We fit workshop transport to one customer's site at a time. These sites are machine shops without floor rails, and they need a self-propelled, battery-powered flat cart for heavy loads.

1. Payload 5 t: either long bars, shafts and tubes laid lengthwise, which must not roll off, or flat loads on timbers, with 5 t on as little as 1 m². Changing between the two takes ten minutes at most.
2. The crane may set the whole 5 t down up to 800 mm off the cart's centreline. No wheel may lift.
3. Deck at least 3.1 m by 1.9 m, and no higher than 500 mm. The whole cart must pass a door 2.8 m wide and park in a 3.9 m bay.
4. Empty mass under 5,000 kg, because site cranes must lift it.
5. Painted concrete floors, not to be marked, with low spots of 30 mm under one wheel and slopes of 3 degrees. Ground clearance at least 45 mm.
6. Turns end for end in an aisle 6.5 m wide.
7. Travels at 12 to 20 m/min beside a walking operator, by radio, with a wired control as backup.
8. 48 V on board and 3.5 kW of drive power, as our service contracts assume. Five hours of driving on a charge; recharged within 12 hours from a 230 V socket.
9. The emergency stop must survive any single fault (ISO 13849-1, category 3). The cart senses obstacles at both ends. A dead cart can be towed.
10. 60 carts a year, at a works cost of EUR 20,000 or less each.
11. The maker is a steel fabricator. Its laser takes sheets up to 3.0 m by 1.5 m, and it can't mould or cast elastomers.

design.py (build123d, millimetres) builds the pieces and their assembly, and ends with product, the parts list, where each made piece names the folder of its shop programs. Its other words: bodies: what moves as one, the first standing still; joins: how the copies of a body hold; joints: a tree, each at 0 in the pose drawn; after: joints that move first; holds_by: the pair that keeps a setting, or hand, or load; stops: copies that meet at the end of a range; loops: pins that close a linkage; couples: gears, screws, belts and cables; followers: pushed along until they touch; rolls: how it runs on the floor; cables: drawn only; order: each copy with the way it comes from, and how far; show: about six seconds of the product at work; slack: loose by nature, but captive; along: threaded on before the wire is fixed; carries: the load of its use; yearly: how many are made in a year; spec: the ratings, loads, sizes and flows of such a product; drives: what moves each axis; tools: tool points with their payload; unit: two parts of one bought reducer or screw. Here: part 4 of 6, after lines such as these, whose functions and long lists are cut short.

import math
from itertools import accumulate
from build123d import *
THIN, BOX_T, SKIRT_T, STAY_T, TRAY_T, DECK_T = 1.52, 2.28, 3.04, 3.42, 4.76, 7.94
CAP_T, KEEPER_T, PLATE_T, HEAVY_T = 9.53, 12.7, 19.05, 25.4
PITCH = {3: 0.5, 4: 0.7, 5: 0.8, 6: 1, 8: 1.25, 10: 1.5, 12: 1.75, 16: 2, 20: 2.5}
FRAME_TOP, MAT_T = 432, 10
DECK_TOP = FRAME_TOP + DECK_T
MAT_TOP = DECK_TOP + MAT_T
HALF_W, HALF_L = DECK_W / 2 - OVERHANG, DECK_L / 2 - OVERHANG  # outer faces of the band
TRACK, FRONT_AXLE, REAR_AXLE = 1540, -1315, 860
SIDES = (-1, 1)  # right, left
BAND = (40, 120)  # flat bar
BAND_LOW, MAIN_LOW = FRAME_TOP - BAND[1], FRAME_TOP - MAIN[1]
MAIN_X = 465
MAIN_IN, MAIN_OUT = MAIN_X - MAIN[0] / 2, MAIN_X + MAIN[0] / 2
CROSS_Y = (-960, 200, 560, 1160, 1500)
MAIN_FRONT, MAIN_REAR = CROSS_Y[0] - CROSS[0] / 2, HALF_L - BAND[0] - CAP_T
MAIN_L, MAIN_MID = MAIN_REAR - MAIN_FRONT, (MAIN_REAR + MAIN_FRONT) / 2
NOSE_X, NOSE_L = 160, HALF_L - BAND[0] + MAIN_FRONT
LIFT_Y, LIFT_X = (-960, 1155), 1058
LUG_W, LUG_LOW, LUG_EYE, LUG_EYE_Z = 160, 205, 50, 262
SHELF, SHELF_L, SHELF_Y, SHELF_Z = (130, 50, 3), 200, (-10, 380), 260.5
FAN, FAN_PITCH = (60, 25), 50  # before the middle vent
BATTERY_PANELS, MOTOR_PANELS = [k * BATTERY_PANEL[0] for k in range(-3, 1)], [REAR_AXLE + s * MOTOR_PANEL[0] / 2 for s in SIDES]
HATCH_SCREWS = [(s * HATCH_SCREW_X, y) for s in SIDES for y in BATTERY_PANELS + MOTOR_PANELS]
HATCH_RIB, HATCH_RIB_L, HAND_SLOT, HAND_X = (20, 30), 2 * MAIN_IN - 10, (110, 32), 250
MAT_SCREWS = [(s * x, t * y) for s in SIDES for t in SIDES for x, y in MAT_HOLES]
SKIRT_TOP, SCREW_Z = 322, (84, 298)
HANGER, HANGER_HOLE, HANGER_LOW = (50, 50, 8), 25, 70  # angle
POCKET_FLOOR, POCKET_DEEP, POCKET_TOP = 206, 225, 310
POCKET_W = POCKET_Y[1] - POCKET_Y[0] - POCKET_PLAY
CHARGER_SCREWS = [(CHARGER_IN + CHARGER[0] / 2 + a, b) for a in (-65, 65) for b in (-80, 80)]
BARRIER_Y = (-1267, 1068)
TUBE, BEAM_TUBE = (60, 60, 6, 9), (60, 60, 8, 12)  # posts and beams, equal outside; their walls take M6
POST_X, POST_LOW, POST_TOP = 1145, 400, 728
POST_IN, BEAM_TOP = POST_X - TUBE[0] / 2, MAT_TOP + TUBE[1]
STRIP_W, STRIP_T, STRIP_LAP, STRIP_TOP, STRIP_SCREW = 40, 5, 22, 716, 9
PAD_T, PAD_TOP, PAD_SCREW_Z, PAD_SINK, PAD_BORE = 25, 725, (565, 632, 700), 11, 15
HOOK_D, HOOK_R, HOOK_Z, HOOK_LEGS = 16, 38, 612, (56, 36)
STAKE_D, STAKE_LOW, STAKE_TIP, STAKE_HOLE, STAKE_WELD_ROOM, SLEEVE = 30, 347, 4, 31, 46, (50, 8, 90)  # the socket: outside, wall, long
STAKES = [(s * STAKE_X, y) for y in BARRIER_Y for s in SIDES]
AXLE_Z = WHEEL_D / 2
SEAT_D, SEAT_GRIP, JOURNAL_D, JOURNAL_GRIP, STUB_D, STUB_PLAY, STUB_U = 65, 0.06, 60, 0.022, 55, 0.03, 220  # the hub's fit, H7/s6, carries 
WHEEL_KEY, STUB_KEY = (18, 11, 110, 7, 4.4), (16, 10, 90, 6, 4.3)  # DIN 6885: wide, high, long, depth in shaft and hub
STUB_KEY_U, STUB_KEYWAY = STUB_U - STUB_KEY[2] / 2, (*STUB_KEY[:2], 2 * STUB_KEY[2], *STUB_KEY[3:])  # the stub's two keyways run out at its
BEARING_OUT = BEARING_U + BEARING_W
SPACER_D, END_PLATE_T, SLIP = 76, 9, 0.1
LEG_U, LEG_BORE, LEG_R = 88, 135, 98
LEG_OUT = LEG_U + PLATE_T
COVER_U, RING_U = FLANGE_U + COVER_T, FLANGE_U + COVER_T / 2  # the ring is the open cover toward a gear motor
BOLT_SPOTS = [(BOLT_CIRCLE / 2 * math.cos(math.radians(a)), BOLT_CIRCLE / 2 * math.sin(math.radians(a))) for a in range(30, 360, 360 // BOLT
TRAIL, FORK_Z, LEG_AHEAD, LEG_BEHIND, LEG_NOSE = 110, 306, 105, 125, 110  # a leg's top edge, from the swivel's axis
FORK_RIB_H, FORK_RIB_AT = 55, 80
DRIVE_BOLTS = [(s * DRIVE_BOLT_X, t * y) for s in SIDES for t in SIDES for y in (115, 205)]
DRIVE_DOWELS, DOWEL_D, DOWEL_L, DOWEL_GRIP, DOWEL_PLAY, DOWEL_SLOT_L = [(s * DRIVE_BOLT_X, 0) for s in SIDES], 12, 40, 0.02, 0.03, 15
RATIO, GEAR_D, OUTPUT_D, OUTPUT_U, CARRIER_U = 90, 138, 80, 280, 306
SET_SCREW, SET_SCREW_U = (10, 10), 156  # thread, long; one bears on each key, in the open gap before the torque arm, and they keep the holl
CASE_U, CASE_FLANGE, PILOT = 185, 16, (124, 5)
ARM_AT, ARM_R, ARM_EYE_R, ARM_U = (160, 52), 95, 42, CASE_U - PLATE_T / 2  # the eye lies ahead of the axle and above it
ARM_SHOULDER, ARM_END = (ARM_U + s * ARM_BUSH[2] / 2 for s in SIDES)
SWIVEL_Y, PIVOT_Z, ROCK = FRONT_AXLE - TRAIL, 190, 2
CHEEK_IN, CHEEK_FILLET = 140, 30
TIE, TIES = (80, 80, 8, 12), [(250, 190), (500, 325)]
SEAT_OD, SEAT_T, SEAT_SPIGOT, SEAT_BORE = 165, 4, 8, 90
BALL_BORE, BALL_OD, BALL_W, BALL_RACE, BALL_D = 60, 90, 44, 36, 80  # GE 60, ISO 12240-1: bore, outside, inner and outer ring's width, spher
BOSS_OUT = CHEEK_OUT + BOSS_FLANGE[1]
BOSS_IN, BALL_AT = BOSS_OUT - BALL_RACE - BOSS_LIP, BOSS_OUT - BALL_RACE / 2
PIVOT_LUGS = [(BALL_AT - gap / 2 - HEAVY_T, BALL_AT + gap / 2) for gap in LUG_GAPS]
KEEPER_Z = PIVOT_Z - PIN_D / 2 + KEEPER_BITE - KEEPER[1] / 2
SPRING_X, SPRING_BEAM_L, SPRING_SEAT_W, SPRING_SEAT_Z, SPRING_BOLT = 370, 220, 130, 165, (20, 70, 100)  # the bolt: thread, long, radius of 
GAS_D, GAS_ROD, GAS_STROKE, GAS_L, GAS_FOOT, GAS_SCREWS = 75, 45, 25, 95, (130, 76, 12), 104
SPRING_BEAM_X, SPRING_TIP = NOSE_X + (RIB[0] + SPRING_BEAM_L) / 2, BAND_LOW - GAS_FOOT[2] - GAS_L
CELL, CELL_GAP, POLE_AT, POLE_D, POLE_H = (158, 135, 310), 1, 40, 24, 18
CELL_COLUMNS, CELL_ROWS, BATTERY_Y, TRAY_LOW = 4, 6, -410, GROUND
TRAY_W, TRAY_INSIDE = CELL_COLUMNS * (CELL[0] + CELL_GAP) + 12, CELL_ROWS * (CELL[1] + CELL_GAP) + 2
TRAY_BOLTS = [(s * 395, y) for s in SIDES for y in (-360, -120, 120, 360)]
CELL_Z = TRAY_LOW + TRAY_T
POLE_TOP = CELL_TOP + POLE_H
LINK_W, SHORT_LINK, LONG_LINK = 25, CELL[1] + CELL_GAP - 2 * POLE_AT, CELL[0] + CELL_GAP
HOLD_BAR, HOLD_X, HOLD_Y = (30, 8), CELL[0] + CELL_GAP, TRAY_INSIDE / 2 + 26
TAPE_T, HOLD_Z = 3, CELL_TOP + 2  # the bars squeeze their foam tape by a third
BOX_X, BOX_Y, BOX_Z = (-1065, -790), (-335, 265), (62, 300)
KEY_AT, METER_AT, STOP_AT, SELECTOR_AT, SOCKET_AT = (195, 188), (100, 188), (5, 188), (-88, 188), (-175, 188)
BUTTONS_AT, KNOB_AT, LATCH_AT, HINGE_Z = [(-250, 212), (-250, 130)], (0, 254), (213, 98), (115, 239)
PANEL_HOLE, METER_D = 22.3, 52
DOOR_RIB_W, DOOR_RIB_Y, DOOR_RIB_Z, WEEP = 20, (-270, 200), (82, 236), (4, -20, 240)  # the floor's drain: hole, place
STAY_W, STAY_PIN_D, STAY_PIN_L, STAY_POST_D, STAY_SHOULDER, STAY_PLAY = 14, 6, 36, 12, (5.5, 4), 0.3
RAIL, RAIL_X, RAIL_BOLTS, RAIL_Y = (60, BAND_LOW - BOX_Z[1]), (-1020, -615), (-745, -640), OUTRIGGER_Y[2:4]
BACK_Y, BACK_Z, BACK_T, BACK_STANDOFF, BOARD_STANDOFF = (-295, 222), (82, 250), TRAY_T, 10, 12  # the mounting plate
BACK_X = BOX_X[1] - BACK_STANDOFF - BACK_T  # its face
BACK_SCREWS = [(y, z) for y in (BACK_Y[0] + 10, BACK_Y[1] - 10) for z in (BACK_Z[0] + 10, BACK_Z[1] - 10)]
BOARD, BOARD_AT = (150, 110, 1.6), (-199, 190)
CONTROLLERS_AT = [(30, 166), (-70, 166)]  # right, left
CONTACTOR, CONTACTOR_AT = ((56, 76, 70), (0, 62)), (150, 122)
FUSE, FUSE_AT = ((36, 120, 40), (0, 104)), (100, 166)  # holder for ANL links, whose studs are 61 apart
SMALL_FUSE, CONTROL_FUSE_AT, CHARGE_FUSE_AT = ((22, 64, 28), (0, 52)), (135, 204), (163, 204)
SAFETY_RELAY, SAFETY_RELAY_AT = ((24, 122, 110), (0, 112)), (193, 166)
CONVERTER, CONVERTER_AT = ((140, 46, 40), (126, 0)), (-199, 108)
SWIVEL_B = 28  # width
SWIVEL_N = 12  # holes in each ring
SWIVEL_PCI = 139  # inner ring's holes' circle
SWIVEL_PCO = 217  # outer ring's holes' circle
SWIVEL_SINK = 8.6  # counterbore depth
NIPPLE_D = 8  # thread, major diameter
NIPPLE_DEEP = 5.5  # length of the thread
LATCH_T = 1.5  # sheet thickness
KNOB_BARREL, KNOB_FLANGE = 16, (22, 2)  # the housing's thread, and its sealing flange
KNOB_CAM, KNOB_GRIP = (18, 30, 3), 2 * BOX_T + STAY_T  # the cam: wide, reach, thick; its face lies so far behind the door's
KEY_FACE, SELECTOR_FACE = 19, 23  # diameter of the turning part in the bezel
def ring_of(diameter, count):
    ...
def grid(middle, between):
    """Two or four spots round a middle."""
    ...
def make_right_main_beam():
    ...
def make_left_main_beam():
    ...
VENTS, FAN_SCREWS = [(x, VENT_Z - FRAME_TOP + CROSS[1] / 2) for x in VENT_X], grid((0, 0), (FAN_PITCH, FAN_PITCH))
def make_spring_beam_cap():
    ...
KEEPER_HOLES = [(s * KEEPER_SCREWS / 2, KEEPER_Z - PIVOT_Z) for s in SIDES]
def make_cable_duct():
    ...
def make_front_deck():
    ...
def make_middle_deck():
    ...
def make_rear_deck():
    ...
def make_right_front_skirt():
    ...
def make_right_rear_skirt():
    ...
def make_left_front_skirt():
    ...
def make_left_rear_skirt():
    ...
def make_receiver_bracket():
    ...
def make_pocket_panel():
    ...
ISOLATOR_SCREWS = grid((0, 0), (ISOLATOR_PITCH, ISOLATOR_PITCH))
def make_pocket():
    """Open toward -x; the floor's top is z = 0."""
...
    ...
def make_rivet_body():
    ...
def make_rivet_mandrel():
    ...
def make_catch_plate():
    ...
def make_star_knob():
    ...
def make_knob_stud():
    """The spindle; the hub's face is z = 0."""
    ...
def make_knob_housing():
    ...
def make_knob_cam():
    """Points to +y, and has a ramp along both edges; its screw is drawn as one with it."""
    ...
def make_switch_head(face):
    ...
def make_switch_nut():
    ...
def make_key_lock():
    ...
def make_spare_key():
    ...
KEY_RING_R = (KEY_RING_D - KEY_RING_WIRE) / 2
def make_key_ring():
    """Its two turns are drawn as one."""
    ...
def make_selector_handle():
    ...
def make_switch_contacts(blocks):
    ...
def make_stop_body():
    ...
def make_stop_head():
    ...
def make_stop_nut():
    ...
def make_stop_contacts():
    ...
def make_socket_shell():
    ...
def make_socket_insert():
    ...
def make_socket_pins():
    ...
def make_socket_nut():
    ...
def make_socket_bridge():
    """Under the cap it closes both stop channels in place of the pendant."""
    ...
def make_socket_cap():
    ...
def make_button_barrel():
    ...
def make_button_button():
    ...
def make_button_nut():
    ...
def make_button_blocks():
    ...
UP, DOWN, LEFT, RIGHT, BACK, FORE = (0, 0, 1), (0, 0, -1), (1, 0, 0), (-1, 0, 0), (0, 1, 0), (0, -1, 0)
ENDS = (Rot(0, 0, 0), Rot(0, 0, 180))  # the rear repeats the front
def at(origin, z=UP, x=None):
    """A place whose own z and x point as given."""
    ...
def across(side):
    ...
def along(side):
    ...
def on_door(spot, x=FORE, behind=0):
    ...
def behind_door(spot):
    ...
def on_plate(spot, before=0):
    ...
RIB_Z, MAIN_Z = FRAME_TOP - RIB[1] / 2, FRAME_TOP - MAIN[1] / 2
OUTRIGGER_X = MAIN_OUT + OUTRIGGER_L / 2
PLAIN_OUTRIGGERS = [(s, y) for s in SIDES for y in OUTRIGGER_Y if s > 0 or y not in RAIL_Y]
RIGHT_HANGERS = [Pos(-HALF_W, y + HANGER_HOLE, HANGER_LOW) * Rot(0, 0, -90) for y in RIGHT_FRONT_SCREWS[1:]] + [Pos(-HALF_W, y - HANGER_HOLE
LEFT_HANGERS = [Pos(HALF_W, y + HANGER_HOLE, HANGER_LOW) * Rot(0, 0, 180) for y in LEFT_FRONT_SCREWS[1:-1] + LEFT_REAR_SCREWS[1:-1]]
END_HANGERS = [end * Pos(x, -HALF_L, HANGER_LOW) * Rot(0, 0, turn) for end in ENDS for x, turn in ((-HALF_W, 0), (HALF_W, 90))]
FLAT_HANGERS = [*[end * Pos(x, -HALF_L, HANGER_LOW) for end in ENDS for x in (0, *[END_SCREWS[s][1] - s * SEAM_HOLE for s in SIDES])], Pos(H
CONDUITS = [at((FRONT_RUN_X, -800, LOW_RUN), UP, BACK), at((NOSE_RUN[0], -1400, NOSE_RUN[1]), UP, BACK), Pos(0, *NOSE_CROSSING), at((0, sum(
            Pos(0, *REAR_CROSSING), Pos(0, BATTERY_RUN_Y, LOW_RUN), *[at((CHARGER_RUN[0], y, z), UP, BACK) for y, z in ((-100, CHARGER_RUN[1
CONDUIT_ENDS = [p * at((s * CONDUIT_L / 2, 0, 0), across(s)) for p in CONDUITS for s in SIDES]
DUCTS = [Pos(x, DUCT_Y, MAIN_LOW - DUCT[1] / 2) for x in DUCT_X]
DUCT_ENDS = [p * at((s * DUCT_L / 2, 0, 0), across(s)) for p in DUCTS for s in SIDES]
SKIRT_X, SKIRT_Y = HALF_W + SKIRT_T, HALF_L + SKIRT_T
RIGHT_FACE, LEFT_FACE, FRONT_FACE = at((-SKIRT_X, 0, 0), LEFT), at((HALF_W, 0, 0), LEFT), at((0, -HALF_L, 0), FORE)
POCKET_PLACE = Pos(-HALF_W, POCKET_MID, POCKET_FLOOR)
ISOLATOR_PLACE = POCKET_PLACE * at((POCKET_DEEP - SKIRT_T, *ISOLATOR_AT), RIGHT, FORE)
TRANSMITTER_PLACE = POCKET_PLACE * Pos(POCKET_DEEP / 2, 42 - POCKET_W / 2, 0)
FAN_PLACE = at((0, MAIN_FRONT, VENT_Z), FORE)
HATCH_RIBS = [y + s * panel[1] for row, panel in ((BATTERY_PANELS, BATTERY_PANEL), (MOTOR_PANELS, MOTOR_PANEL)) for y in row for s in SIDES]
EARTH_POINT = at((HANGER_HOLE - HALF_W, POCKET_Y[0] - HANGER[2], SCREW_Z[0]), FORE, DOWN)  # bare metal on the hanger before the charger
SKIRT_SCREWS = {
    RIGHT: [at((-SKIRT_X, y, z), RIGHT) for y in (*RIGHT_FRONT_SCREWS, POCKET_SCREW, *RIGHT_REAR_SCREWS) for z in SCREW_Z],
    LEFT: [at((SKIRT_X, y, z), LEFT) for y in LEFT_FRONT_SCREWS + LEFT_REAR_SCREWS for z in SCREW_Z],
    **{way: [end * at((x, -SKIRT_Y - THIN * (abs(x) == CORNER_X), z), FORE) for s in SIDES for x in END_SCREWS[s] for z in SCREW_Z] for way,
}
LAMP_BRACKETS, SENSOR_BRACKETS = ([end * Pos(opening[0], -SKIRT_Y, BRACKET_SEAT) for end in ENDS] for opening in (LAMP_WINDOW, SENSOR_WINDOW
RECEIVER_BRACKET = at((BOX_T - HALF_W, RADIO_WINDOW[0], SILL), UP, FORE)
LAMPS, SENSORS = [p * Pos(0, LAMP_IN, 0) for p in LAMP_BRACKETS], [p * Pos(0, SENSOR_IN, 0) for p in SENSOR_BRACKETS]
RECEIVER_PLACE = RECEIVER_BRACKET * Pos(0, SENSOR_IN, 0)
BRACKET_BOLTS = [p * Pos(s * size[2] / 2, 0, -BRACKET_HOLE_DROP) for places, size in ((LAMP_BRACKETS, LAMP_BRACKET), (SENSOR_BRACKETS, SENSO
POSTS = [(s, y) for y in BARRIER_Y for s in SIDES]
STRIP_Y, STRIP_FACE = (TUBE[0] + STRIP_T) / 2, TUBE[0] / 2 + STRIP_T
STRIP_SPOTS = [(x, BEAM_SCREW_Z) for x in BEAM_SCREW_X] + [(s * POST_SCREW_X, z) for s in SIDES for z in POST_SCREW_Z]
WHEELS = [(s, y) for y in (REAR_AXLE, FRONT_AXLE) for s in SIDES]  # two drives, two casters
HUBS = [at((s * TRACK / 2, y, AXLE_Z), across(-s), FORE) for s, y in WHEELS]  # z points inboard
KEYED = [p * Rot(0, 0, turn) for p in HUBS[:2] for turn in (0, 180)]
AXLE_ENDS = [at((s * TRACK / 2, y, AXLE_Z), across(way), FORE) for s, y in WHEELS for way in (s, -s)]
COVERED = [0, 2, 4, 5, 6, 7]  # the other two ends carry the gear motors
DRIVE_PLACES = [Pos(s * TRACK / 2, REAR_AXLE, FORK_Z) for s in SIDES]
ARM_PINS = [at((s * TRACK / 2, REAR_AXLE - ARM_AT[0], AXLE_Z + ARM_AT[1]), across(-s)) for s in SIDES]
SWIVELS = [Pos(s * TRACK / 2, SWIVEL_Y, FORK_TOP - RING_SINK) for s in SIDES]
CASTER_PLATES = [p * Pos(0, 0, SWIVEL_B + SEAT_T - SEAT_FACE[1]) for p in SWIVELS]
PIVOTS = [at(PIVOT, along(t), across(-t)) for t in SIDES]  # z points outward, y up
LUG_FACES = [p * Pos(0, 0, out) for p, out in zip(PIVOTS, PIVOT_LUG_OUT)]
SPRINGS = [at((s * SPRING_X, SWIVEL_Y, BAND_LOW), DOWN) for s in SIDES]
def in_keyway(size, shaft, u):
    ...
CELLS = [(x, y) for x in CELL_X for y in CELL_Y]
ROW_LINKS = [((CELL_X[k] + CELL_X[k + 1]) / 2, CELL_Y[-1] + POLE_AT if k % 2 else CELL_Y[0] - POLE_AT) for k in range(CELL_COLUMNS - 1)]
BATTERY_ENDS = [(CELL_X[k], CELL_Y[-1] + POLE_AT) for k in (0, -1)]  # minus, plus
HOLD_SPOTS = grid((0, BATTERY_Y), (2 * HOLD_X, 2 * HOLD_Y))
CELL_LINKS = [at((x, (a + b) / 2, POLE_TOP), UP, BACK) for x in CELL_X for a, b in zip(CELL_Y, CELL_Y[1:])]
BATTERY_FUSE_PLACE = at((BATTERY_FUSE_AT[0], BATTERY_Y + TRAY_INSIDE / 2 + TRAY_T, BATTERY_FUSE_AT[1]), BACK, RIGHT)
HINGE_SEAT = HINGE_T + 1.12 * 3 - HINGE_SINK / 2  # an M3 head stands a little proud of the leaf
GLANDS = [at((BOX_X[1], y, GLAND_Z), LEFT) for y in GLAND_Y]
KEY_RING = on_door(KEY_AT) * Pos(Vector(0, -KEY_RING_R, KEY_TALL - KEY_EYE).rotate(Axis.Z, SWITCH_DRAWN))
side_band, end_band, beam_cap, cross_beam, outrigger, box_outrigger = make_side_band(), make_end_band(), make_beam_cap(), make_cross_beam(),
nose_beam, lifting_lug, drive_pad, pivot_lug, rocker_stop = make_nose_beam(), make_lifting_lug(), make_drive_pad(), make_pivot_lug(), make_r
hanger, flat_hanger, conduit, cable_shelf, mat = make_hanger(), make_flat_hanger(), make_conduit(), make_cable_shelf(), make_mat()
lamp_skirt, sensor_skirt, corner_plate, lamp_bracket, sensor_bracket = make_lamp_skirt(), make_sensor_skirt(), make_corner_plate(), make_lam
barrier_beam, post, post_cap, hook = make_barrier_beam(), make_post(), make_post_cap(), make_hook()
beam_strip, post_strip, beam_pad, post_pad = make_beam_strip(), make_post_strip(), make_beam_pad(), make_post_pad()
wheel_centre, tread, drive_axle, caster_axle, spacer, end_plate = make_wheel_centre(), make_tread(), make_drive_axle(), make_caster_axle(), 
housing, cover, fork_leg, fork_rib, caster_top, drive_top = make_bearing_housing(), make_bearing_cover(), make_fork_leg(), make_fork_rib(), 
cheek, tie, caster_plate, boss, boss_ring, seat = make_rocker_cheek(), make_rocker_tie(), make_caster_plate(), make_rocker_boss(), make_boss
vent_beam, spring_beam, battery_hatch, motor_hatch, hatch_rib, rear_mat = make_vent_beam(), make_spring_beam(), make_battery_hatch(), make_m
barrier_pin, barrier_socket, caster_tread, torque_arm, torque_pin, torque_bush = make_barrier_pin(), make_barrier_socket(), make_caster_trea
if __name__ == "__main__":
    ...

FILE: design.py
    pivot_inner, pivot_outer, pivot_spacer, stub_key, set_screw = make_pivot_bearing_inner(), make_pivot_bearing_outer(), make_pivot_spacer(), make_key(STUB_KEY), make_set_screw(*SET_SCREW)
    bearing_ring, tread_band, door_rib, post_foot, spring_beam_cap = make_bearing_ring(), make_tread_band(), make_door_rib(), make_post_foot(), make_spring_beam_cap()
    gas_body, gas_rod, spring_seat, spring_bolt, spring_nut = make_gas_spring_body(), make_gas_spring_rod(), make_spring_seat(), make_spring_bolt(), make_nut(20, *NUTS[20])
    link_cover, row_cover, lug_cover, fuse, large_washer = make_link_cover(SHORT_LINK), make_link_cover(LONG_LINK), make_lug_cover(), make_fuse(), make_washer(13, 37)
    tray_end, hold_down_bar, cell_link, row_link, box_rail = make_tray_end(), make_hold_down_bar(), make_cell_link(), make_row_link(), make_box_rail()
    bearing_inner, bearing_outer, swivel_inner, swivel_outer = make_wheel_bearing_inner(), make_wheel_bearing_outer(), make_swivel_inner_ring(), make_swivel_outer_ring()
    reducer, output, stator, rotor, brake, encoder = make_reducer_case(), make_reducer_output(), make_motor_stator(), make_motor_rotor(), make_motor_brake(), make_motor_encoder()
    wheel_key, dowel, washer, nut, nipple = make_key(WHEEL_KEY), make_dowel(DOWEL_D, DOWEL_L), make_washer(17, 30), make_nut(6, *NUTS[6]), make_grease_nipple()
    cell, lug, controller, alarm_base, alarm_lens, sensor, sensor_lens = make_cell(), make_cable_lug(), make_motor_controller(), make_alarm_base(), make_alarm_lens(), make_obstacle_sensor(), make_sensor_lens()
    gland, gland_seal, gland_dome, gland_nut = make_gland_body(), make_gland_seal(), make_gland_dome_nut(), make_gland_locknut()
    barrel, button, button_nut, button_block = make_button_barrel(), make_button_button(), make_button_nut(), make_button_blocks()
    fixed_leaf, door_leaf, plate_standoff, board_standoff = make_hinge_fixed_leaf(), make_hinge_moving_leaf(), make_standoff(6, BACK_STANDOFF), make_standoff(3, BOARD_STANDOFF)
    rocker_pin, keeper, rivet, mandrel, conduit_bush = make_rocker_pin(), make_keeper(), make_rivet_body(), make_rivet_mandrel(), make_conduit_bush()
    cable_duct, duct_bush, foam_tape, small_fuse, weld_nut, clinch_m3, clinch_m4 = make_cable_duct(), make_duct_bush(), make_foam_tape(), make_small_fuse(), make_nut(8, *WELD_NUT), make_clinch_nut(3), make_clinch_nut(4)
    m6x12, m8x14, m8x16, m8x25, m16x50 = (make_hex_bolt(*size) for size in ((6, 12), (8, 14), (8, 16), (8, 25), (16, 50)))
    m12x25, m12x30, m12x40, m12x50, m12x55 = (make_hex_bolt(12, length) for length in (25, 30, 40, 50, 55))
    cap_m6x20, cap_m8x35, cap_m8x45, cap_m12x30, cap_m12x35 = (make_cap_screw(*size) for size in ((6, 20), (8, 35), (8, 45), (12, 30), (12, 35)))
    sunk_m3x6, sunk_m8x20, sunk_m12x30 = (make_countersunk_screw(*size) for size in ((3, 6), (8, 20), (12, 30)))
    pan_m3x6, pan_m4x6, pan_m4x10, pan_m4x35, pan_m5x10 = (make_pan_screw(*size) for size in ((3, 6), (4, 6), (4, 10), (4, 35), (5, 10)))

    assembly = Compound(children=[
        at((-MAIN_X, MAIN_MID, MAIN_Z), UP, BACK) * make_right_main_beam(),  # Right main beam-1
        at((MAIN_X, MAIN_MID, MAIN_Z), UP, BACK) * make_left_main_beam(),  # Left main beam-1
        *[at((s * MAIN_X, y, MAIN_Z), along(t), across(-t)) * beam_cap for t, y in zip(SIDES, (MAIN_FRONT, MAIN_REAR)) for s in SIDES],  # Beam cap
        *[Pos(0, y, MAIN_Z) * vent_beam for y in CROSS_Y[:2]],  # Vent beam
        *[Pos(0, y, MAIN_Z) * cross_beam for y in CROSS_Y[2:]],  # Cross beam
        *[Pos(s * OUTRIGGER_X, y, RIB_Z) * outrigger for s, y in PLAIN_OUTRIGGERS],  # Outrigger
        *[Pos(-OUTRIGGER_X, y, RIB_Z) * box_outrigger for y in RAIL_Y],  # Box outrigger
        *[at((s * NOSE_X, MAIN_FRONT - NOSE_L / 2, RIB_Z), UP, BACK) * nose_beam for s in SIDES],  # Nose beam
        *[at((s * SPRING_BEAM_X, SWIVEL_Y, RIB_Z), UP, across(s)) * spring_beam for s in SIDES],  # Spring beam
        *[at((s * (SPRING_BEAM_X + SPRING_BEAM_L / 2), SWIVEL_Y, RIB_Z), across(s)) * spring_beam_cap for s in SIDES],  # Spring beam cap
        *[at((s * (HALF_W - BAND[0] / 2), 0, RIB_Z), UP, along(s)) * side_band for s in SIDES],  # Side band
        *[end * Pos(0, BAND[0] / 2 - HALF_L, RIB_Z) * end_band for end in ENDS],  # End band
        *[at((s * LIFT_X - PLATE_T / 2, y, LUG_EYE_Z), LEFT) * lifting_lug for s in SIDES for y in LIFT_Y],  # Lifting lug
        *[p * Pos(0, 0, HEAVY_T) * drive_pad for p in DRIVE_PLACES],  # Drive pad
        *[p * Pos(0, 0, y) * pivot_lug for p, pair in zip(PIVOTS, PIVOT_LUGS) for y in pair],  # Pivot lug
        *[Pos(s * NOSE_X, SWIVEL_Y + t * (CHEEK_IN + HEAVY_T / 2), BAND_LOW - HEAVY_T) * rocker_stop for s in SIDES for t in SIDES],  # Rocker stop
        *[p * hanger for p in RIGHT_HANGERS + LEFT_HANGERS + END_HANGERS],  # Hanger
        *[p * flat_hanger for p in FLAT_HANGERS],  # Flat hanger
        *[p * conduit for p in CONDUITS],  # Conduit
        *[p * conduit_bush for p in CONDUIT_ENDS],  # Conduit bush
        *[p * cable_duct for p in DUCTS],  # Cable duct
        *[p * duct_bush for p in DUCT_ENDS],  # Duct bush
        *[at((-MAIN_OUT, y - SHELF_L / 2, SHELF_Z), BACK, RIGHT) * cable_shelf for y in SHELF_Y],  # Cable shelf
        Pos(0, 0, FRAME_TOP) * make_front_deck(),  # Front deck-1
        Pos(0, 0, FRAME_TOP) * make_middle_deck(),  # Middle deck-1
        Pos(0, 0, FRAME_TOP) * make_rear_deck(),  # Rear deck-1
        *[Pos(x, y, FRAME_TOP) * barrier_socket for x, y in STAKES],  # Barrier socket
        *[Pos(0, y, FRAME_TOP) * battery_hatch for y in BATTERY_PANELS],  # Battery hatch
        *[Pos(0, y, FRAME_TOP) * motor_hatch for y in MOTOR_PANELS],  # Motor hatch
        *[Pos(0, y, FRAME_TOP - HATCH_RIB[1] / 2) * hatch_rib for y in HATCH_RIBS],  # Hatch rib
        *[Pos(x, y, DECK_TOP) * sunk_m8x20 for x, y in HATCH_SCREWS],  # Hatch screw
        *[at((0, 0, DECK_TOP + MAT_T / 2), (0, 0, -s), across(s)) * mat for s in SIDES],  # Mat
        *[at((0, 0, DECK_TOP + MAT_T / 2), (0, 0, s), across(s)) * rear_mat for s in SIDES],  # Rear mat
        *[Pos(x, y, MAT_TOP) * sunk_m8x20 for x, y in MAT_SCREWS],  # Mat screw

        RIGHT_FACE * make_right_front_skirt(),  # Right front skirt-1
        RIGHT_FACE * make_right_rear_skirt(),  # Right rear skirt-1
        RIGHT_FACE * make_pocket_panel(),  # Pocket panel-1
        LEFT_FACE * make_left_front_skirt(),  # Left front skirt-1
        LEFT_FACE * make_left_rear_skirt(),  # Left rear skirt-1
        *[end * FRONT_FACE * lamp_skirt for end in ENDS],  # Lamp skirt
        *[end * FRONT_FACE * sensor_skirt for end in ENDS],  # Sensor skirt
        *[end * at((0, -SKIRT_Y - THIN / 2, 0), along(-s), across(s)) * corner_plate for end in ENDS for s in SIDES],  # Corner plate
        *[p * m8x14 for places in SKIRT_SCREWS.values() for p in places],  # Skirt screw
        *[p * lamp_bracket for p in LAMP_BRACKETS],  # Lamp bracket
        *[p * sensor_bracket for p in SENSOR_BRACKETS],  # Sensor bracket
        RECEIVER_BRACKET * make_receiver_bracket(),  # Receiver bracket-1
        *[p * at((0, -BOX_T, 0), FORE) * m6x12 for p in BRACKET_BOLTS],  # Bracket screw
        *[p * at((0, SKIRT_T, 0), BACK) * nut for p in BRACKET_BOLTS],  # Bracket nut
        *[p * alarm_base for p in LAMPS],  # Alarm base
        *[p * alarm_lens for p in LAMPS],  # Alarm lens
        *[p * sensor for p in SENSORS],  # Obstacle sensor
        *[p * sensor_lens for p in SENSORS],  # Sensor lens
        RECEIVER_PLACE * make_radio_receiver(),  # Radio receiver-1
        *[p * at((x, y, -BOX_T), DOWN) * pan_m4x10 for p in (*LAMPS, *SENSORS, RECEIVER_PLACE) for x, y in DEVICE_SCREWS],  # Device screw
        POCKET_PLACE * make_pocket(),  # Pocket-1
        POCKET_PLACE * at((HANGER_HOLE, SKIRT_T - POCKET_W / 2, SCREW_Z[1] - POCKET_FLOOR), BACK) * m8x14,  # Pocket screw-1
        ISOLATOR_PLACE * make_battery_switch_body(),  # Battery switch body-1
        ISOLATOR_PLACE * make_battery_switch_knob(),  # Battery switch knob-1
        *[ISOLATOR_PLACE * Pos(x, y, 0) * pan_m5x10 for x, y in ISOLATOR_SCREWS],  # Battery switch screw
        POCKET_PLACE * Pos(0, 0, -SKIRT_T) * make_charger(),  # Charger-1
        *[POCKET_PLACE * Pos(x, y, 0) * m6x12 for x, y in CHARGER_SCREWS],  # Charger screw
        EARTH_POINT * lug,  # Earth lug-1
        EARTH_POINT * Pos(0, 0, SKIRT_T) * m8x14,  # Earth bolt-1
        TRANSMITTER_PLACE * make_transmitter(),  # Radio transmitter-1
        TRANSMITTER_PLACE * make_transmitter_stop(),  # Transmitter stop button-1

        *[Pos(0, y, MAT_TOP + TUBE[1] / 2) * barrier_beam for y in BARRIER_Y],  # Barrier beam
        *[Pos(x, y, STAKE_LOW) * barrier_pin for x, y in STAKES],  # Barrier pin
        *[at((s * POST_X, y, POST_MID), across(-s), UP) * post for s, y in POSTS],  # Post
        *[at((s * POST_X, y, POST_LOW + POST_FOOT_L / 2), across(-s), UP) * post_foot for s, y in POSTS],  # Post foot
        *[Pos(s * POST_X, y, z) * post_cap for s, y in POSTS for z in (POST_LOW - SKIRT_T, POST_TOP)],  # Post cap
        *[at((s * (POST_X + (TUBE[0] + HOOK_D) / 2), y, HOOK_Z), UP, across(s)) * hook for s, y in POSTS],  # Hook
        *[at((0, y + t * STRIP_Y, BEAM_TOP - STRIP_LAP + STRIP_W / 2), FORE) * beam_strip for y in BARRIER_Y for t in SIDES],  # Beam strip
        *[at((s * (POST_IN + STRIP_LAP - STRIP_W / 2), y + t * STRIP_Y, BEAM_TOP - STRIP_LAP), along(-s), UP) * post_strip for y in BARRIER_Y for t in SIDES for s in SIDES],  # Post strip
        *[at((x, y + t * STRIP_FACE, z), along(t)) * m6x12 for y in BARRIER_Y for t in SIDES for x, z in STRIP_SPOTS],  # Strip screw
        *[Pos(0, y, BEAM_TOP + PAD_T / 2) * beam_pad for y in BARRIER_Y],  # Beam pad
        *[at((s * (POST_IN - PAD_T / 2), y, BEAM_TOP + PAD_T), across(-s), UP) * post_pad for s, y in POSTS],  # Post pad
        *[at((s * (POST_IN - PAD_T + PAD_SINK), y, z), across(-s)) * cap_m6x20 for s, y in POSTS for z in PAD_SCREW_Z],  # Pad screw

        *[p * drive_top for p in DRIVE_PLACES],  # Drive fork top
        *[Pos(s * TRACK / 2, SWIVEL_Y, FORK_Z) * caster_top for s in SIDES],  # Caster fork top
        *[at((s * TRACK / 2 + u, y, AXLE_Z), RIGHT, FORE) * fork_leg for s, y in WHEELS for u in (-LEG_U, LEG_OUT)],  # Fork leg
        *[at((s * TRACK / 2, y - TRAIL - FORK_RIB_AT, FORK_Z), FORE) * fork_rib for s, y in WHEELS],  # Fork rib
        *[p * wheel_centre for p in HUBS],  # Wheel centre
        *[p * tread for p in HUBS[:2]],  # Tread
        *[p * caster_tread for p in HUBS[2:]],  # Caster tread
        *[p * tread_band for p in HUBS[:2]],  # Tread band
        *[p * tread_band for p in HUBS[2:]],  # Caster tread band
        *[p * drive_axle for p in HUBS[:2]],  # Drive axle
        *[p * caster_axle for p in HUBS[2:]],  # Caster axle
        *[p * in_keyway(WHEEL_KEY, SEAT_D, 0) * wheel_key for p in HUBS],  # Wheel key
        *[p * spacer for p in AXLE_ENDS],  # Axle spacer
        *[p * housing for p in AXLE_ENDS],  # Bearing housing
        *[p * bearing_inner for p in AXLE_ENDS],  # Wheel bearing inner ring
        *[p * bearing_outer for p in AXLE_ENDS],  # Wheel bearing outer ring
        *[AXLE_ENDS[k] * end_plate for k in COVERED],  # End plate
        *[AXLE_ENDS[k] * Pos(0, 0, BEARING_OUT + END_PLATE_T) * sunk_m12x30 for k in COVERED],  # Axle screw
        *[AXLE_ENDS[k] * cover for k in COVERED],  # Bearing cover
        *[AXLE_ENDS[k] * Pos(x, y, COVER_U) * m12x55 for k in COVERED for x, y in BOLT_SPOTS],  # Housing bolt
        *[p * bearing_ring for p in HUBS[:2]],  # Bearing ring
        *[p * Pos(x, y, RING_U) * m12x50 for p in HUBS[:2] for x, y in BOLT_SPOTS],  # Inner housing bolt
        *[p * reducer for p in HUBS[:2]],  # Reducer case
        *[p * output for p in HUBS[:2]],  # Reducer output
        *[p * stator for p in HUBS[:2]],  # Motor stator
        *[p * rotor for p in HUBS[:2]],  # Motor rotor
        *[p * brake for p in HUBS[:2]],  # Motor brake
        *[p * encoder for p in HUBS[:2]],  # Motor encoder
        *[p * in_keyway(STUB_KEY, STUB_D, STUB_KEY_U) * stub_key for p in KEYED],  # Stub key
        *[p * at((SET_SCREW_SEAT + SET_SCREW[1], 0, SET_SCREW_U), LEFT) * set_screw for p in KEYED],  # Set screw
        *[at((s * (TRACK / 2 - ARM_U), REAR_AXLE, AXLE_Z), RIGHT, FORE) * torque_arm for s in SIDES],  # Torque arm
        *[p * Pos(x, y, CASE_U + CASE_FLANGE) * cap_m12x35 for p in HUBS[:2] for x, y in BOLT_SPOTS],  # Reducer screw
        *[p * torque_pin for p in ARM_PINS],  # Torque pin
        *[p * Pos(0, 0, ARM_U) * torque_bush for p in ARM_PINS],  # Torque bush
        *[p * Pos(0, 0, ARM_END) * large_washer for p in ARM_PINS],  # Torque washer
        *[p * Pos(0, 0, ARM_END + WASHER_T) * m12x25 for p in ARM_PINS],  # Torque bolt
        *[p * Pos(x, y, HEAVY_T - DOWEL_L / 2) * dowel for p in DRIVE_PLACES for x, y in DRIVE_DOWELS],  # Dowel
        *[p * Pos(x, y, -WASHER_T) * washer for p in DRIVE_PLACES for x, y in DRIVE_BOLTS],  # Drive washer
        *[p * at((x, y, -WASHER_T), DOWN) * m16x50 for p in DRIVE_PLACES for x, y in DRIVE_BOLTS],  # Drive bolt

        *[at((0, SWIVEL_Y + t * (CHEEK_IN + HEAVY_T / 2), PIVOT_Z), FORE) * cheek for t in SIDES],  # Rocker cheek
        *[at((s * x, SWIVEL_Y, z), UP, BACK) * tie for s in SIDES for x, z in TIES],  # Rocker tie
        *[p * caster_plate for p in CASTER_PLATES],  # Caster plate
        *[p * boss for p in PIVOTS],  # Rocker boss
        *[p * Pos(0, 0, BOSS_OUT) * boss_ring for p in PIVOTS],  # Boss ring
        *[p * Pos(x, y, BOSS_OUT + DECK_T) * m12x40 for p in PIVOTS for x, y in BOSS_SPOTS],  # Boss bolt
        *[p * Pos(0, 0, BALL_AT) * pivot_inner for p in PIVOTS],  # Pivot bearing inner ring
        *[p * Pos(0, 0, BALL_AT) * pivot_outer for p in PIVOTS],  # Pivot bearing outer ring
        *[p * at((0, 0, BALL_AT + s * BALL_W / 2), (0, 0, s)) * pivot_spacer for p in PIVOTS for s in SIDES],  # Pivot spacer
        *[p * Rot(0, 0, -90) * rocker_pin for p in LUG_FACES],  # Rocker pin
        *[p * Pos(0, KEEPER_Z - PIVOT_Z, 0) * keeper for p in LUG_FACES],  # Keeper
        *[p * Pos(x, y, KEEPER_T) * m12x30 for p in LUG_FACES for x, y in KEEPER_HOLES],  # Keeper bolt
        *[p * gas_body for p in SPRINGS],  # Gas spring body
        *[p * gas_rod for p in SPRINGS],  # Gas spring rod
        *[p * Pos(x, y, GAS_FOOT[2]) * cap_m12x30 for p in SPRINGS for x, y in GAS_HOLES],  # Gas spring screw
        *[Pos(s * SPRING_X, SWIVEL_Y, SPRING_SEAT_Z) * spring_seat for s in SIDES],  # Spring seat
        *[Pos(s * SPRING_X, SWIVEL_Y, SPRING_TIP) * spring_bolt for s in SIDES],  # Spring bolt
        *[at((s * SPRING_X, SWIVEL_Y, SPRING_SEAT_Z), DOWN) * spring_nut for s in SIDES],  # Spring bolt nut
        *[p * swivel_outer for p in SWIVELS],  # Swivel outer ring
        *[p * swivel_inner for p in SWIVELS],  # Swivel inner ring
        *[p * GREASE_PORT * nipple for p in SWIVELS],  # Grease nipple
        *[p * Pos(0, 0, SWIVEL_B + SEAT_T / 2) * seat for p in SWIVELS],  # Swivel seat
        *[p * Pos(x, y, SWIVEL_B - SWIVEL_SINK) * cap_m8x35 for p in SWIVELS for x, y in ring_of(SWIVEL_PCO, SWIVEL_N)],  # Outer ring screw

        *[p * Pos(x, y, HEAVY_T) * cap_m8x45 for p in CASTER_PLATES for x, y in ring_of(SWIVEL_PCI, SWIVEL_N)],  # Inner ring screw

        Pos(0, BATTERY_Y, TRAY_LOW) * make_battery_tray(),  # Battery tray-1
        *[at((0, BATTERY_Y + t * TRAY_INSIDE / 2, CELL_Z), UP, across(t)) * tray_end for t in SIDES],  # Tray end
        *[at((x, BATTERY_Y + y, MAIN_LOW - TRAY_T), DOWN) * m12x25 for x, y in TRAY_BOLTS],  # Tray bolt
        *[Pos(x, y, CELL_Z) * cell for x, y in CELLS],  # Cell
        *[at((s * HOLD_X, BATTERY_Y, HOLD_Z + HOLD_BAR[1] / 2), UP, BACK) * hold_down_bar for s in SIDES],  # Hold-down bar
        *[at((s * HOLD_X, BATTERY_Y, HOLD_Z), UP, BACK) * foam_tape for s in SIDES],  # Foam tape
        *[Pos(x, y, HOLD_Z + HOLD_BAR[1]) * m8x25 for x, y in HOLD_SPOTS],  # Hold-down screw
        *[at((x, y, HOLD_Z - TRAY_T), DOWN) * weld_nut for x, y in HOLD_SPOTS],  # Hold-down nut
        *[p * cell_link for p in CELL_LINKS],  # Cell link
        *[Pos(x, y, POLE_TOP) * row_link for x, y in ROW_LINKS],  # Row link
        *[Pos(x, y, POLE_TOP) * lug for x, y in BATTERY_ENDS],  # Cable lug
        *[Pos(x + a, y + b, POLE_TOP + SKIRT_T) * m8x16 for x, y in CELLS for a, b in POLES],  # Pole bolt
        *[p * link_cover for p in CELL_LINKS],  # Link cover
        *[Pos(x, y, POLE_TOP) * row_cover for x, y in ROW_LINKS],  # Row link cover
        *[at((x, y, POLE_TOP), UP, BACK) * lug_cover for x, y in BATTERY_ENDS],  # Lug cover
        BATTERY_FUSE_PLACE * fuse,  # Battery fuse-1
        *[BATTERY_FUSE_PLACE * Pos(x, y, FOOT_T) * pan_m5x10 for x, y in grid((0, 0), FUSE[1])],  # Battery fuse screw
        FAN_PLACE * make_fan(),  # Battery fan-1
        *[FAN_PLACE * Pos(x, y, FAN[1]) * pan_m4x35 for x, y in FAN_SCREWS],  # Fan screw

        Pos(BOX_X[1], 0, 0) * make_box_wrap(),  # Box wrap-1
        Pos(BOX_X[1], 0, BOX_Z[0]) * make_box_floor(),  # Box floor-1
        Pos(BOX_X[1], 0, BOX_Z[1] - BOX_T) * make_box_lid(),  # Box lid-1
        at((BOX_X[0], 0, 0), LEFT) * make_box_front(),  # Box front-1
        at((BOX_X[0], 0, 0), LEFT) * make_box_door(),  # Box door-1
        at((BOX_X[0] + BOX_T, 0, 0), LEFT) * make_door_spacer(),  # Door spacer-1
        at((BOX_X[0] + BOX_T + STAY_T, 0, 0), LEFT) * make_door_stop(),  # Door stop-1
        at((BOX_X[0] + BOX_T + STAY_T, 0, 0), LEFT) * make_door_seal(),  # Door seal-1
        *[Pos(0, 0, z) * door_rib for z in DOOR_RIB_Z],  # Door rib
        at(STAY_SCREW_AT + (0, 0, STAY_Z), UP, STAY_SHUT) * make_door_stay(),  # Door stay-1
        Pos(STAY_SCREW_AT + (0, 0, STAY_Z)) * make_stay_screw(),  # Stay screw-1
        Pos(STAY_PIN_AT + (0, 0, STAY_Z - STAY_POST_L)) * make_stay_post(),  # Stay post-1
        Pos(STAY_PIN_AT + (0, 0, BOX_Z[0])) * make_dowel(STAY_PIN_D, STAY_PIN_L),  # Stay pin-1
        *[Pos(0, y, BOX_Z[1] + RAIL[1] / 2) * box_rail for y in RAIL_Y],  # Box rail
        *[at((x, y, BOX_Z[1]), DOWN) * m12x25 for y in RAIL_Y for x in RAIL_BOLTS],  # Rail bolt
        *[p * gland for p in GLANDS],  # Gland body
        *[p * gland_seal for p in GLANDS],  # Gland seal
        *[p * gland_dome for p in GLANDS],  # Gland dome nut
        *[p * gland_nut for p in GLANDS],  # Gland locknut
        *[at((BOX_X[1], *spot), RIGHT) * plate_standoff for spot in BACK_SCREWS],  # Plate standoff
        at((BACK_X, 0, 0), LEFT) * make_mounting_plate(),  # Mounting plate-1
        *[on_plate(spot) * m6x12 for spot in BACK_SCREWS],  # Plate screw
        *[on_plate(spot) * controller for spot in CONTROLLERS_AT],  # Motor controller
        on_plate(CONTACTOR_AT) * make_contactor(),  # Main contactor-1
        on_plate(FUSE_AT) * fuse,  # Main fuse-1
        on_plate(CONTROL_FUSE_AT) * small_fuse,  # Control fuse-1
        on_plate(CHARGE_FUSE_AT) * small_fuse,  # Charge fuse-1
        on_plate(SAFETY_RELAY_AT) * make_safety_relay(),  # Safety relay-1
        on_plate(CONVERTER_AT) * make_converter(),  # Converter-1
        *[on_plate(spot, FOOT_T) * pan_m5x10 for spot in UNIT_SCREWS],  # Unit screw
        *[on_plate(spot, -BACK_T) * board_standoff for spot in BOARD_SCREWS],  # Board standoff
        on_plate(BOARD_AT, BOARD_STANDOFF - BACK_T) * make_control_board(),  # Control board-1
        *[on_plate(spot, BOARD_STANDOFF - BACK_T + BOARD[2]) * pan_m3x6 for spot in BOARD_SCREWS],  # Board screw
        *[on_door((HINGE_Y, z), BACK) * fixed_leaf for z in HINGE_Z],  # Hinge fixed leaf
        *[on_door((HINGE_Y, z), BACK) * door_leaf for z in HINGE_Z],  # Hinge door leaf
        *[on_door(spot, behind=-HINGE_SEAT) * sunk_m3x6 for spot in FRONT_HINGE_HOLES + DOOR_HINGE_HOLES],  # Hinge screw
        *[behind_door(spot) * clinch_m3 for spot in FRONT_HINGE_HOLES + DOOR_HINGE_HOLES],  # Hinge nut
        on_door(LATCH_AT, BACK) * make_latch_base(),  # Latch base-1
        on_door(LATCH_AT, BACK) * make_latch_lever(),  # Latch lever-1
        on_door(LATCH_AT, BACK) * make_latch_bail(),  # Latch bail-1
        on_door((CATCH_Y, LATCH_AT[1]), BACK) * make_catch_plate(),  # Catch plate-1
        *[on_door(spot, behind=-LATCH_T) * pan_m4x6 for spot in CATCH_HOLES],  # Catch screw
        *[behind_door(spot) * clinch_m4 for spot in CATCH_HOLES],  # Catch nut
        *[behind_door(spot) * rivet for spot in LATCH_HOLES],  # Latch rivet
        *[behind_door(spot) * mandrel for spot in LATCH_HOLES],  # Latch rivet mandrel
        on_door(KNOB_AT, behind=-KNOB_FLANGE[1]) * make_star_knob(),  # Star knob-1
        on_door(KNOB_AT, behind=-KNOB_FLANGE[1]) * make_knob_stud(),  # Star knob stud-1
        on_door(KNOB_AT) * make_knob_housing(),  # Knob housing-1
        behind_door(KNOB_AT) * make_nut(KNOB_BARREL, 20, 4),  # Knob nut-1
        on_door(KNOB_AT, behind=KNOB_GRIP) * make_knob_cam(),  # Knob cam-1
        on_door(KEY_AT) * make_switch_head(KEY_FACE),  # Key switch head-1
        on_door(KEY_AT) * make_key_lock(),  # Key switch lock-1
        KEY_RING * make_key_ring(),  # Key ring-1
        KEY_RING * at((0, -KEY_RING_R, 0), LEFT, DOWN) * make_spare_key(),  # Spare key-1
        on_door(KEY_AT) * make_switch_nut(),  # Key switch nut-1
        on_door(KEY_AT) * make_switch_contacts(1),  # Key switch contacts-1
        on_door(METER_AT) * make_charge_meter(),  # Charge meter-1
        on_door(METER_AT) * make_meter_ring(),  # Charge meter ring-1
        on_door(STOP_AT) * make_stop_body(),  # Stop button body-1
        on_door(STOP_AT) * make_stop_head(),  # Stop button head-1
        on_door(STOP_AT) * make_stop_nut(),  # Stop button nut-1
        on_door(STOP_AT) * make_stop_contacts(),  # Stop button contacts-1
        on_door(SELECTOR_AT) * make_switch_head(SELECTOR_FACE),  # Selector head-1
        on_door(SELECTOR_AT) * make_selector_handle(),  # Selector handle-1
        on_door(SELECTOR_AT) * make_switch_nut(),  # Selector nut-1
        on_door(SELECTOR_AT) * make_switch_contacts(3),  # Selector contacts-1
        on_door(SOCKET_AT, behind=BOX_T) * make_socket_shell(),  # Pendant socket shell-1
        on_door(SOCKET_AT, behind=BOX_T) * make_socket_insert(),  # Pendant socket insert-1
        on_door(SOCKET_AT, behind=BOX_T) * make_socket_pins(),  # Pendant socket pins-1
        on_door(SOCKET_AT, behind=BOX_T) * make_socket_nut(),  # Pendant socket nut-1
        on_door(SOCKET_AT, behind=BOX_T) * make_socket_bridge(),  # Pendant socket bridge-1
        on_door(SOCKET_AT, behind=BOX_T) * make_socket_cap(),  # Pendant socket cap-1
        *[on_door(spot) * barrel for spot in BUTTONS_AT],  # Push button barrel
        *[on_door(spot) * button for spot in BUTTONS_AT],  # Push button
        *[on_door(spot) * button_nut for spot in BUTTONS_AT],  # Push button nut
        *[on_door(spot) * button_block for spot in BUTTONS_AT],  # Push button contacts
    ])


# ---- The product
YELLOW, GREY, BLACK = "#f7c200 paint", "#4f5458 paint", "#25272a paint"
S235, S355 = "mild steel S235", "structural steel S355"
MADE = {
    (S355, YELLOW): ["Right main beam", "Left main beam", "Cross beam", "Vent beam", "Outrigger", "Box outrigger", "Nose beam", "Spring beam", "Drive pad", "Pivot lug", "Rocker stop",
                     "Hatch rib", "Barrier beam", "Barrier pin"],
    (S355, GREY): ["Lifting lug"],
    (S235, YELLOW): ["Beam cap", "Spring beam cap", "Side band", "End band", "Conduit", "Cable duct", "Cable shelf", "Front deck", "Middle deck", "Rear deck", "Battery hatch", "Motor hatch",
                     "Corner plate", "Barrier socket", "Post", "Post foot", "Post cap", "Hook", "Beam strip", "Post strip"],
    (S235, GREY): ["Hanger", "Flat hanger", "Right front skirt", "Right rear skirt", "Left front skirt", "Left rear skirt", "Lamp skirt", "Sensor skirt", "Pocket panel", "Pocket",
                   "Receiver bracket", "Box wrap", "Box lid", "Box floor", "Box front", "Box door", "Door rib", "Door spacer", "Door stop", "Stay post", "Box rail"],
    (S235, "#3aa5dc paint"): ["Lamp bracket"],
    (S235, "#b4d2dc paint"): ["Sensor bracket"],
    (S235, BLACK): ["Battery tray", "Tray end", "Hold-down bar"],
    (S235, "zinc steel"): ["Mounting plate", "Keeper", "Boss ring", "Door stay"],
    (S355, BLACK): ["Drive fork top", "Caster fork top", "Fork leg", "Fork rib", "Torque arm", "Torque pin", "Rocker cheek", "Rocker tie", "Caster plate", "Spring seat", "Rocker boss"],
    (S355, "#9a9da0 paint"): ["Bearing cover", "Bearing ring"],
    (S355, "blackened steel"): ["Swivel seat", "End plate", "Axle spacer", "Pivot spacer"],
    ("alloy steel 42CrMo4", "bright steel"): ["Drive axle", "Caster axle", "Rocker pin"],
    ("cast steel", "#b5432a paint"): ["Wheel centre"],
    ("ductile iron", "#9a9da0 paint"): ["Bearing housing"],
    ("copper", "tin"): ["Cell link", "Row link"],
    ("rubber NR", "#33302e rubber"): ["Mat", "Rear mat"],
    ("TPU", "#cfe08e plastic"): ["Beam pad"],
    ("TPU", "#b9772a plastic"): ["Post pad"],
    ("FR4", "green"): ["Control board"],
}
STANDARD = {
    "ISO10642 M3x6": ["Hinge screw"], "ISO10642 M8x20": ["Hatch screw", "Mat screw"], "ISO10642 M12x30": ["Axle screw"],
    "ISO4017 M6x12": ["Bracket screw", "Charger screw", "Strip screw", "Plate screw"], "ISO4017 M8x14": ["Skirt screw", "Pocket screw", "Earth bolt"],
    "ISO4017 M8x16": ["Pole bolt"], "ISO4017 M8x25": ["Hold-down screw"],
    "ISO4017 M12x25": ["Tray bolt", "Rail bolt", "Torque bolt"], "ISO4017 M12x30": ["Keeper bolt"], "ISO4017 M12x40": ["Boss bolt"],
    "ISO4017 M12x50": ["Inner housing bolt"], "ISO4017 M12x55": ["Housing bolt"], "ISO4017 M16x50": ["Drive bolt"],
    "ISO4762 M6x20": ["Pad screw"], "ISO4762 M8x35": ["Outer ring screw"], "ISO4762 M8x45": ["Inner ring screw"], "ISO4762 M12x30": ["Gas spring screw"], "ISO4762 M12x35": ["Reducer screw"],
    "ISO7045 M3x6": ["Board screw"], "ISO7045 M4x6": ["Catch screw"], "ISO7045 M4x10": ["Device screw"], "ISO7045 M4x35": ["Fan screw"],
    "ISO7045 M5x10": ["Unit screw", "Battery fuse screw", "Battery switch screw"],
    "ISO4032 M6": ["Bracket nut"], "ISO4032 M20": ["Spring bolt nut"], "CLINCH M3": ["Hinge nut"], "CLINCH M4": ["Catch nut"],
    "ISO4026 M10x10": ["Set screw"], "ISO7089 M16": ["Drive washer"], "ISO2338 12x40": ["Dowel"], "ISO2338 6x36": ["Stay pin"], "STANDOFF M6x10": ["Plate standoff"], "STANDOFF M3x12": ["Board standoff"],
}
YELLOW_ZINC = "brass"
SCREW_FINISH = {"Strip screw": YELLOW, "Skirt screw": YELLOW_ZINC, "Bracket screw": YELLOW_ZINC, "Mat screw": "zinc steel", "Pad screw": "zinc steel"}


def thread(d, z0, z1, spots=((0, 0),), male=False, pitch=None):
    return [{"male": male, "d": d, "pitch": pitch or PITCH[d], "from": [x, y, z0], "to": [x, y, z1]} for x, y in spots]


def unit(name, *parts):
    """The parts of one bought unit, each as (piece, material, finish, grams) and its threads, if any."""
    return {piece: {"bought": name, "material": material, "finish": finish, "grams": grams, **({"threads": rest[0]} if rest else {})} for piece, material, finish, grams, *rest in parts}


def panel_thread(z0, z1, male):
    return thread(22, z0, z1, male=male, pitch=1.5)


BOUGHT = {
    **unit("geared brake motor 48 V DC 1.75 kW 1500 rpm, planetary reducer 90:1 1000 N m, 2000 N m peak, hollow shaft 55 with two keyways and set screw holes, spring brake 24 V 16 N m with release screws, encoder 1024 lines",
           ("Reducer case", "cast iron", "#2b2d30 paint", 16000), ("Motor stator", "steel", "#c8321e paint", 13500),
           ("Reducer output", "steel", "bright steel", 6100, [{"male": False, "d": SET_SCREW[0], "pitch": PITCH[SET_SCREW[0]],
                                                               "from": [s * OUTPUT_D / 2, 0, SET_SCREW_U], "to": [s * (STUB_D / 2 + STUB_KEY[4]), 0, SET_SCREW_U]} for s in SIDES]),
           ("Motor rotor", "steel", "copper", 7500), ("Motor brake", "steel", "zinc steel", 3300), ("Motor encoder", "aluminium", "black plastic", 250)),
    **unit("press-on tyre 300/160-240, flat, cast polyurethane 95 Shore A on a steel band, 4000 kg at 6 km/h, 5000 kg at 4 km/h",
           ("Tread", "polyurethane", "#cdbfa5 rubber", 3320), ("Tread band", "steel", BLACK, 9840)),
    **unit("press-on tyre 300/160-240, crowned, cast polyurethane 95 Shore A on a steel band, 3000 kg at 6 km/h",
           ("Caster tread", "polyurethane", "#cdbfa5 rubber", 3100), ("Caster tread band", "steel", BLACK, 9840)),
    **unit("sealed spherical roller bearing BS2-2212-2RS, 60 x 110 x 34, static 166 kN",
           ("Wheel bearing inner ring", "bearing steel", "ground steel", 430), ("Wheel bearing outer ring", "bearing steel", "ground steel", 900)),
    **unit("sealed maintenance-free spherical plain bearing GE 60 UK-2RS, 60 x 90 x 44, static 1150 kN",
           ("Pivot bearing inner ring", "bearing steel", "ground steel", 580), ("Pivot bearing outer ring", "bearing steel", "ground steel", 460)),
    **unit("nitrogen gas spring ISO 11901, 75 x 95, stroke 25, 24 kN fully out and 38 kN fully in, with foot", ("Gas spring body", "steel", "blackened steel", 2300), ("Gas spring rod", "hardened steel", "chrome", 550)),
    **unit("hexagon thrust bolt M20 x 70 with hardened domed tip", ("Spring bolt", "hardened steel", "blackened steel", 235, thread(SPRING_BOLT[0], -SPRING_BOLT[1], -1, male=True))),
    **unit("bonded rubber-metal bush 30 x 55 x 40, radial 15 kN", ("Torque bush", "steel sleeves", "blackened steel", 240)),
    **unit("large washer ISO 7093 M12, zinc steel", ("Torque washer", "zinc steel", "zinc steel", 22)),
    **unit("hexagon weld nut DIN 929 M8", ("Hold-down nut", "mild steel", BLACK, 6, thread(8, 0, WELD_NUT[1]))),
    **unit("slotted shoulder screw DIN 923 M4 x 4", ("Stay screw", "steel", "zinc steel", 2.2, thread(4, 0, -5, male=True))),
    **unit("sealed bolted crossed roller bearing 115 x 240 x 28 with grease port, static 135 kN",
           ("Swivel outer ring", "bearing steel", "ground steel", 3971, [{"male": False, "d": NIPPLE_D, "pitch": 1, **{end: list((GREASE_PORT * Pos(0, 0, -z)).position) for end, z in (("from", 0), ("to", NIPPLE_TAP))}}]),
           ("Swivel inner ring", "bearing steel", "ground steel", 2829, thread(8, SWIVEL_B, 0, ring_of(SWIVEL_PCI, SWIVEL_N)))),
    **unit("parallel key DIN6885 A 18 x 11 x 110, steel C45", ("Wheel key", "steel C45", "bright steel", 164)),
    **unit("parallel key DIN6885 A 16 x 10 x 90, steel C45", ("Stub key", "steel C45", "bright steel", 108)),
    **unit("straight cone-head grease nipple DIN 71412 A, M8 x 1, zinc plated", ("Grease nipple", "zinc steel", "zinc steel", 4.4, thread(8, -NIPPLE_DEEP, 0, male=True, pitch=1))),
    **unit("sealed lead-acid traction cell 2 V 250 Ah", ("Cell", "lead in PP", "#4f9a45 plastic", 18500, thread(8, CELL[2] + POLE_H, CELL[2] + POLE_H - POLE_TAP, POLES))),
    **unit("tubular cable lug 25 mm2, M8", ("Cable lug", "copper", "tin", 18)),
    **unit("tubular cable lug 16 mm2, M8", ("Earth lug", "copper", "tin", 16)),
    **unit("self-adhesive EPDM foam tape 30 x 3", ("Foam tape", "foam", "black rubber", 10)),
    **unit("self-adhesive closed-cell EPDM foam seal 6 x 5", ("Door seal", "foam", "black rubber", 6)),
    **unit("snap-on insulating cover for a cell link of 56", ("Link cover", "PP", "black plastic", 7)),
    **unit("snap-on insulating cover for a cell link of 159", ("Row link cover", "PP", "black plastic", 15)),
    **unit("snap-on insulating cover for a battery lug", ("Lug cover", "PP", "red plastic", 5)),
    **unit("axial fan 60 x 60 x 25, 24 V 2 W, 38 m3/h, brushless, with finger guard", ("Battery fan", "PBT", "black plastic", 60)),
    **unit("rotary battery switch 60 V 300 A, on-off, IP66", ("Battery switch body", "PA6-GF30", "black plastic", 260, thread(5, -SKIRT_T, -SKIRT_T - DEVICE_TAP, ISOLATOR_SCREWS)),
           ("Battery switch knob", "PA6-GF30", "red plastic", 25)),
    **unit("two-channel safety relay 24 V 2.5 W, cross-fault detection, monitored reset, 2 NO 6 A, PL e", ("Safety relay", "PA6", "yellow plastic", 190)),
    **unit("battery charger 230 V to 48 V 30 A, fused inlet, earth stud, drive interlock contact and 24 V fan output", ("Charger", "aluminium", "black paint", 5200, thread(6, 0, -14, CHARGER_SCREWS))),
    **unit("DC motor controller 48 V 120 A peak, four-quadrant, with encoder input, key input with precharge, enable input, ready and standstill outputs", ("Motor controller", "aluminium", "aluminium", 1300)),
    **unit("DC contactor 48 V 200 A, coil 24 V 12 W, auxiliary 1 NO and 1 NC mirror contact", ("Main contactor", "PA6-GF30", "black plastic", 520)),
    **unit("covered fuse holder with ANL fuse 80 V 160 A", ("Main fuse", "PA6-GF30", "black plastic", 160)),
    **unit("covered fuse holder with ANL fuse 80 V 250 A", ("Battery fuse", "PA6-GF30", "black plastic", 160)),
    **unit("fuse holder with fuse 80 V 6 A", ("Control fuse", "PA6-GF30", "black plastic", 35)),
    **unit("fuse holder with fuse 80 V 40 A", ("Charge fuse", "PA6-GF30", "black plastic", 35)),
    **unit("DC converter 48 V to 24 V 6 A, fused", ("Converter", "aluminium", "aluminium", 380)),
    **unit("sound and light alarm 24 V 3 W, red", ("Alarm base", "ABS", "white plastic", 60, thread(4, 0, DEVICE_TAP, DEVICE_SCREWS)), ("Alarm lens", "PC", "#a01414 plastic", 50)),
    **unit("infrared obstacle sensor 24 V 1 W, 0.3 to 3 m", ("Obstacle sensor", "ABS", "#b9b9b4 plastic", 90, thread(4, 0, DEVICE_TAP, DEVICE_SCREWS)), ("Sensor lens", "PC", "#8a3c1e plastic", 2)),
    **unit("radio receiver 24 V 2 W, 100 m, five outputs and two stop relays that open on stop or a lost link", ("Radio receiver", "ABS", "#d8d8d2 plastic", 90, thread(4, 0, DEVICE_TAP, DEVICE_SCREWS))),
    **unit("hand radio transmitter, 10 two-step keys and stop button, with its own cells", ("Radio transmitter", "PA6-GF30", "#e0a818 plastic", 260), ("Transmitter stop button", "pa6", "red plastic", 8)),
    **unit("battery charge meter 48 V, round 52 mm", ("Charge meter", "ABS", "black plastic", 70, thread(METER_D, -0.5, -20, male=True, pitch=2)),
           ("Charge meter ring", "ABS", "black plastic", 8, thread(METER_D, -BOX_T, -BOX_T - 8, pitch=2))),
    **unit("cable gland M16 x 1.5, cable 4.5 to 10 mm, nylon, IP68", ("Gland body", "pa6", "light grey", 3.3, thread(16, 1, -7, male=True, pitch=1.5)), ("Gland seal", "rubber", "black", 1),
           ("Gland dome nut", "pa6", "light grey", 2.1), ("Gland locknut", "pa6", "light grey", 1.3, thread(16, -BOX_T, -BOX_T - 5, pitch=1.5))),
    **unit("push-in rubber end bush for 32 mm steel conduit, EPDM", ("Conduit bush", "rubber EPDM", "black rubber", 3.5)),
    **unit("push-in rubber end bush for 100 x 60 steel duct, EPDM", ("Duct bush", "rubber EPDM", "black rubber", 18)),
    **unit("butt hinge 50 x 40 x 1.2, steel, 3 screws a leaf, 7 kg a pair", ("Hinge fixed leaf", "zinc steel", "zinc steel", 13.6), ("Hinge door leaf", "zinc steel", "zinc steel", 10.4)),
    **unit("toggle latch 90 x 30, wire bail, for padlock, zinc steel, 1000 N",
           ("Latch base", "zinc steel", "zinc steel", 16.2), ("Latch lever", "zinc steel", "zinc steel", 22.3), ("Latch bail", "zinc steel", "zinc steel", 9.1)),
    **unit("steel blind rivet 4 x 8, dome, zinc steel, grip 2.5 to 4.5", ("Latch rivet", "mild steel", "zinc steel", 0.97), ("Latch rivet mandrel", "mild steel", "zinc steel", 0.35)),
    **unit("catch plate for toggle latch 90, 30 wide, zinc steel, 1500 N", ("Catch plate", "zinc steel", "zinc steel", 8)),
    **unit("quarter-turn latch with star knob 50, cam 30, IP65", ("Star knob", "pa6, glass-filled", "black plastic", 34), ("Star knob stud", "zinc steel", "zinc steel", 21), ("Knob cam", "zinc steel", "zinc steel", 16),
           ("Knob housing", "zinc alloy", "black paint", 10, thread(KNOB_BARREL, 0, SLIP - KNOB_GRIP, male=True, pitch=1)), ("Knob nut", "zinc steel", "zinc steel", 5, thread(KNOB_BARREL, 0, 4, pitch=1))),
    **unit("panel key switch 22 mm, 2 positions, maintained, clip-on contact block 1 NO, 48 V 10 A", ("Key switch head", "pa6", "chrome", 12, panel_thread(-BOX_T, -11, True)), ("Key switch lock", "zinc alloy", "chrome", 24),
           ("Key switch nut", "pa6", "grey plastic", 2.5, panel_thread(-BOX_T, -7, False)), ("Key switch contacts", "pa6", "grey plastic", 20)),
    **unit("split key ring 20, inside 16.8, wire 1.6 x 1.2", ("Key ring", "spring steel, nickel plated", "nickel", 1.6)),
    **unit("spare key for the 22 mm key switch", ("Spare key", "brass", "brass", 9)),
    **unit("emergency stop button 22 mm, 40 mm head, twist release, 2 NC", ("Stop button body", "pa6", "chrome", 14, panel_thread(-13, -0.5, True)), ("Stop button head", "pa6", "red plastic", 14),
           ("Stop button nut", "pa6", "grey plastic", 4, panel_thread(-BOX_T - 6, -BOX_T, False)), ("Stop button contacts", "pa6", "grey plastic", 28)),
    **unit("panel selector switch 22 mm, 2 positions, maintained, clip-on contact blocks 2 NO and 1 NC with positive opening, 48 V 10 A", ("Selector head", "pa6", "chrome", 12, panel_thread(-BOX_T, -11, True)), ("Selector handle", "pa6", "black plastic", 7),
           ("Selector nut", "pa6", "grey plastic", 2.5, panel_thread(-BOX_T, -7, False)), ("Selector contacts", "pa6", "grey plastic", 40)),
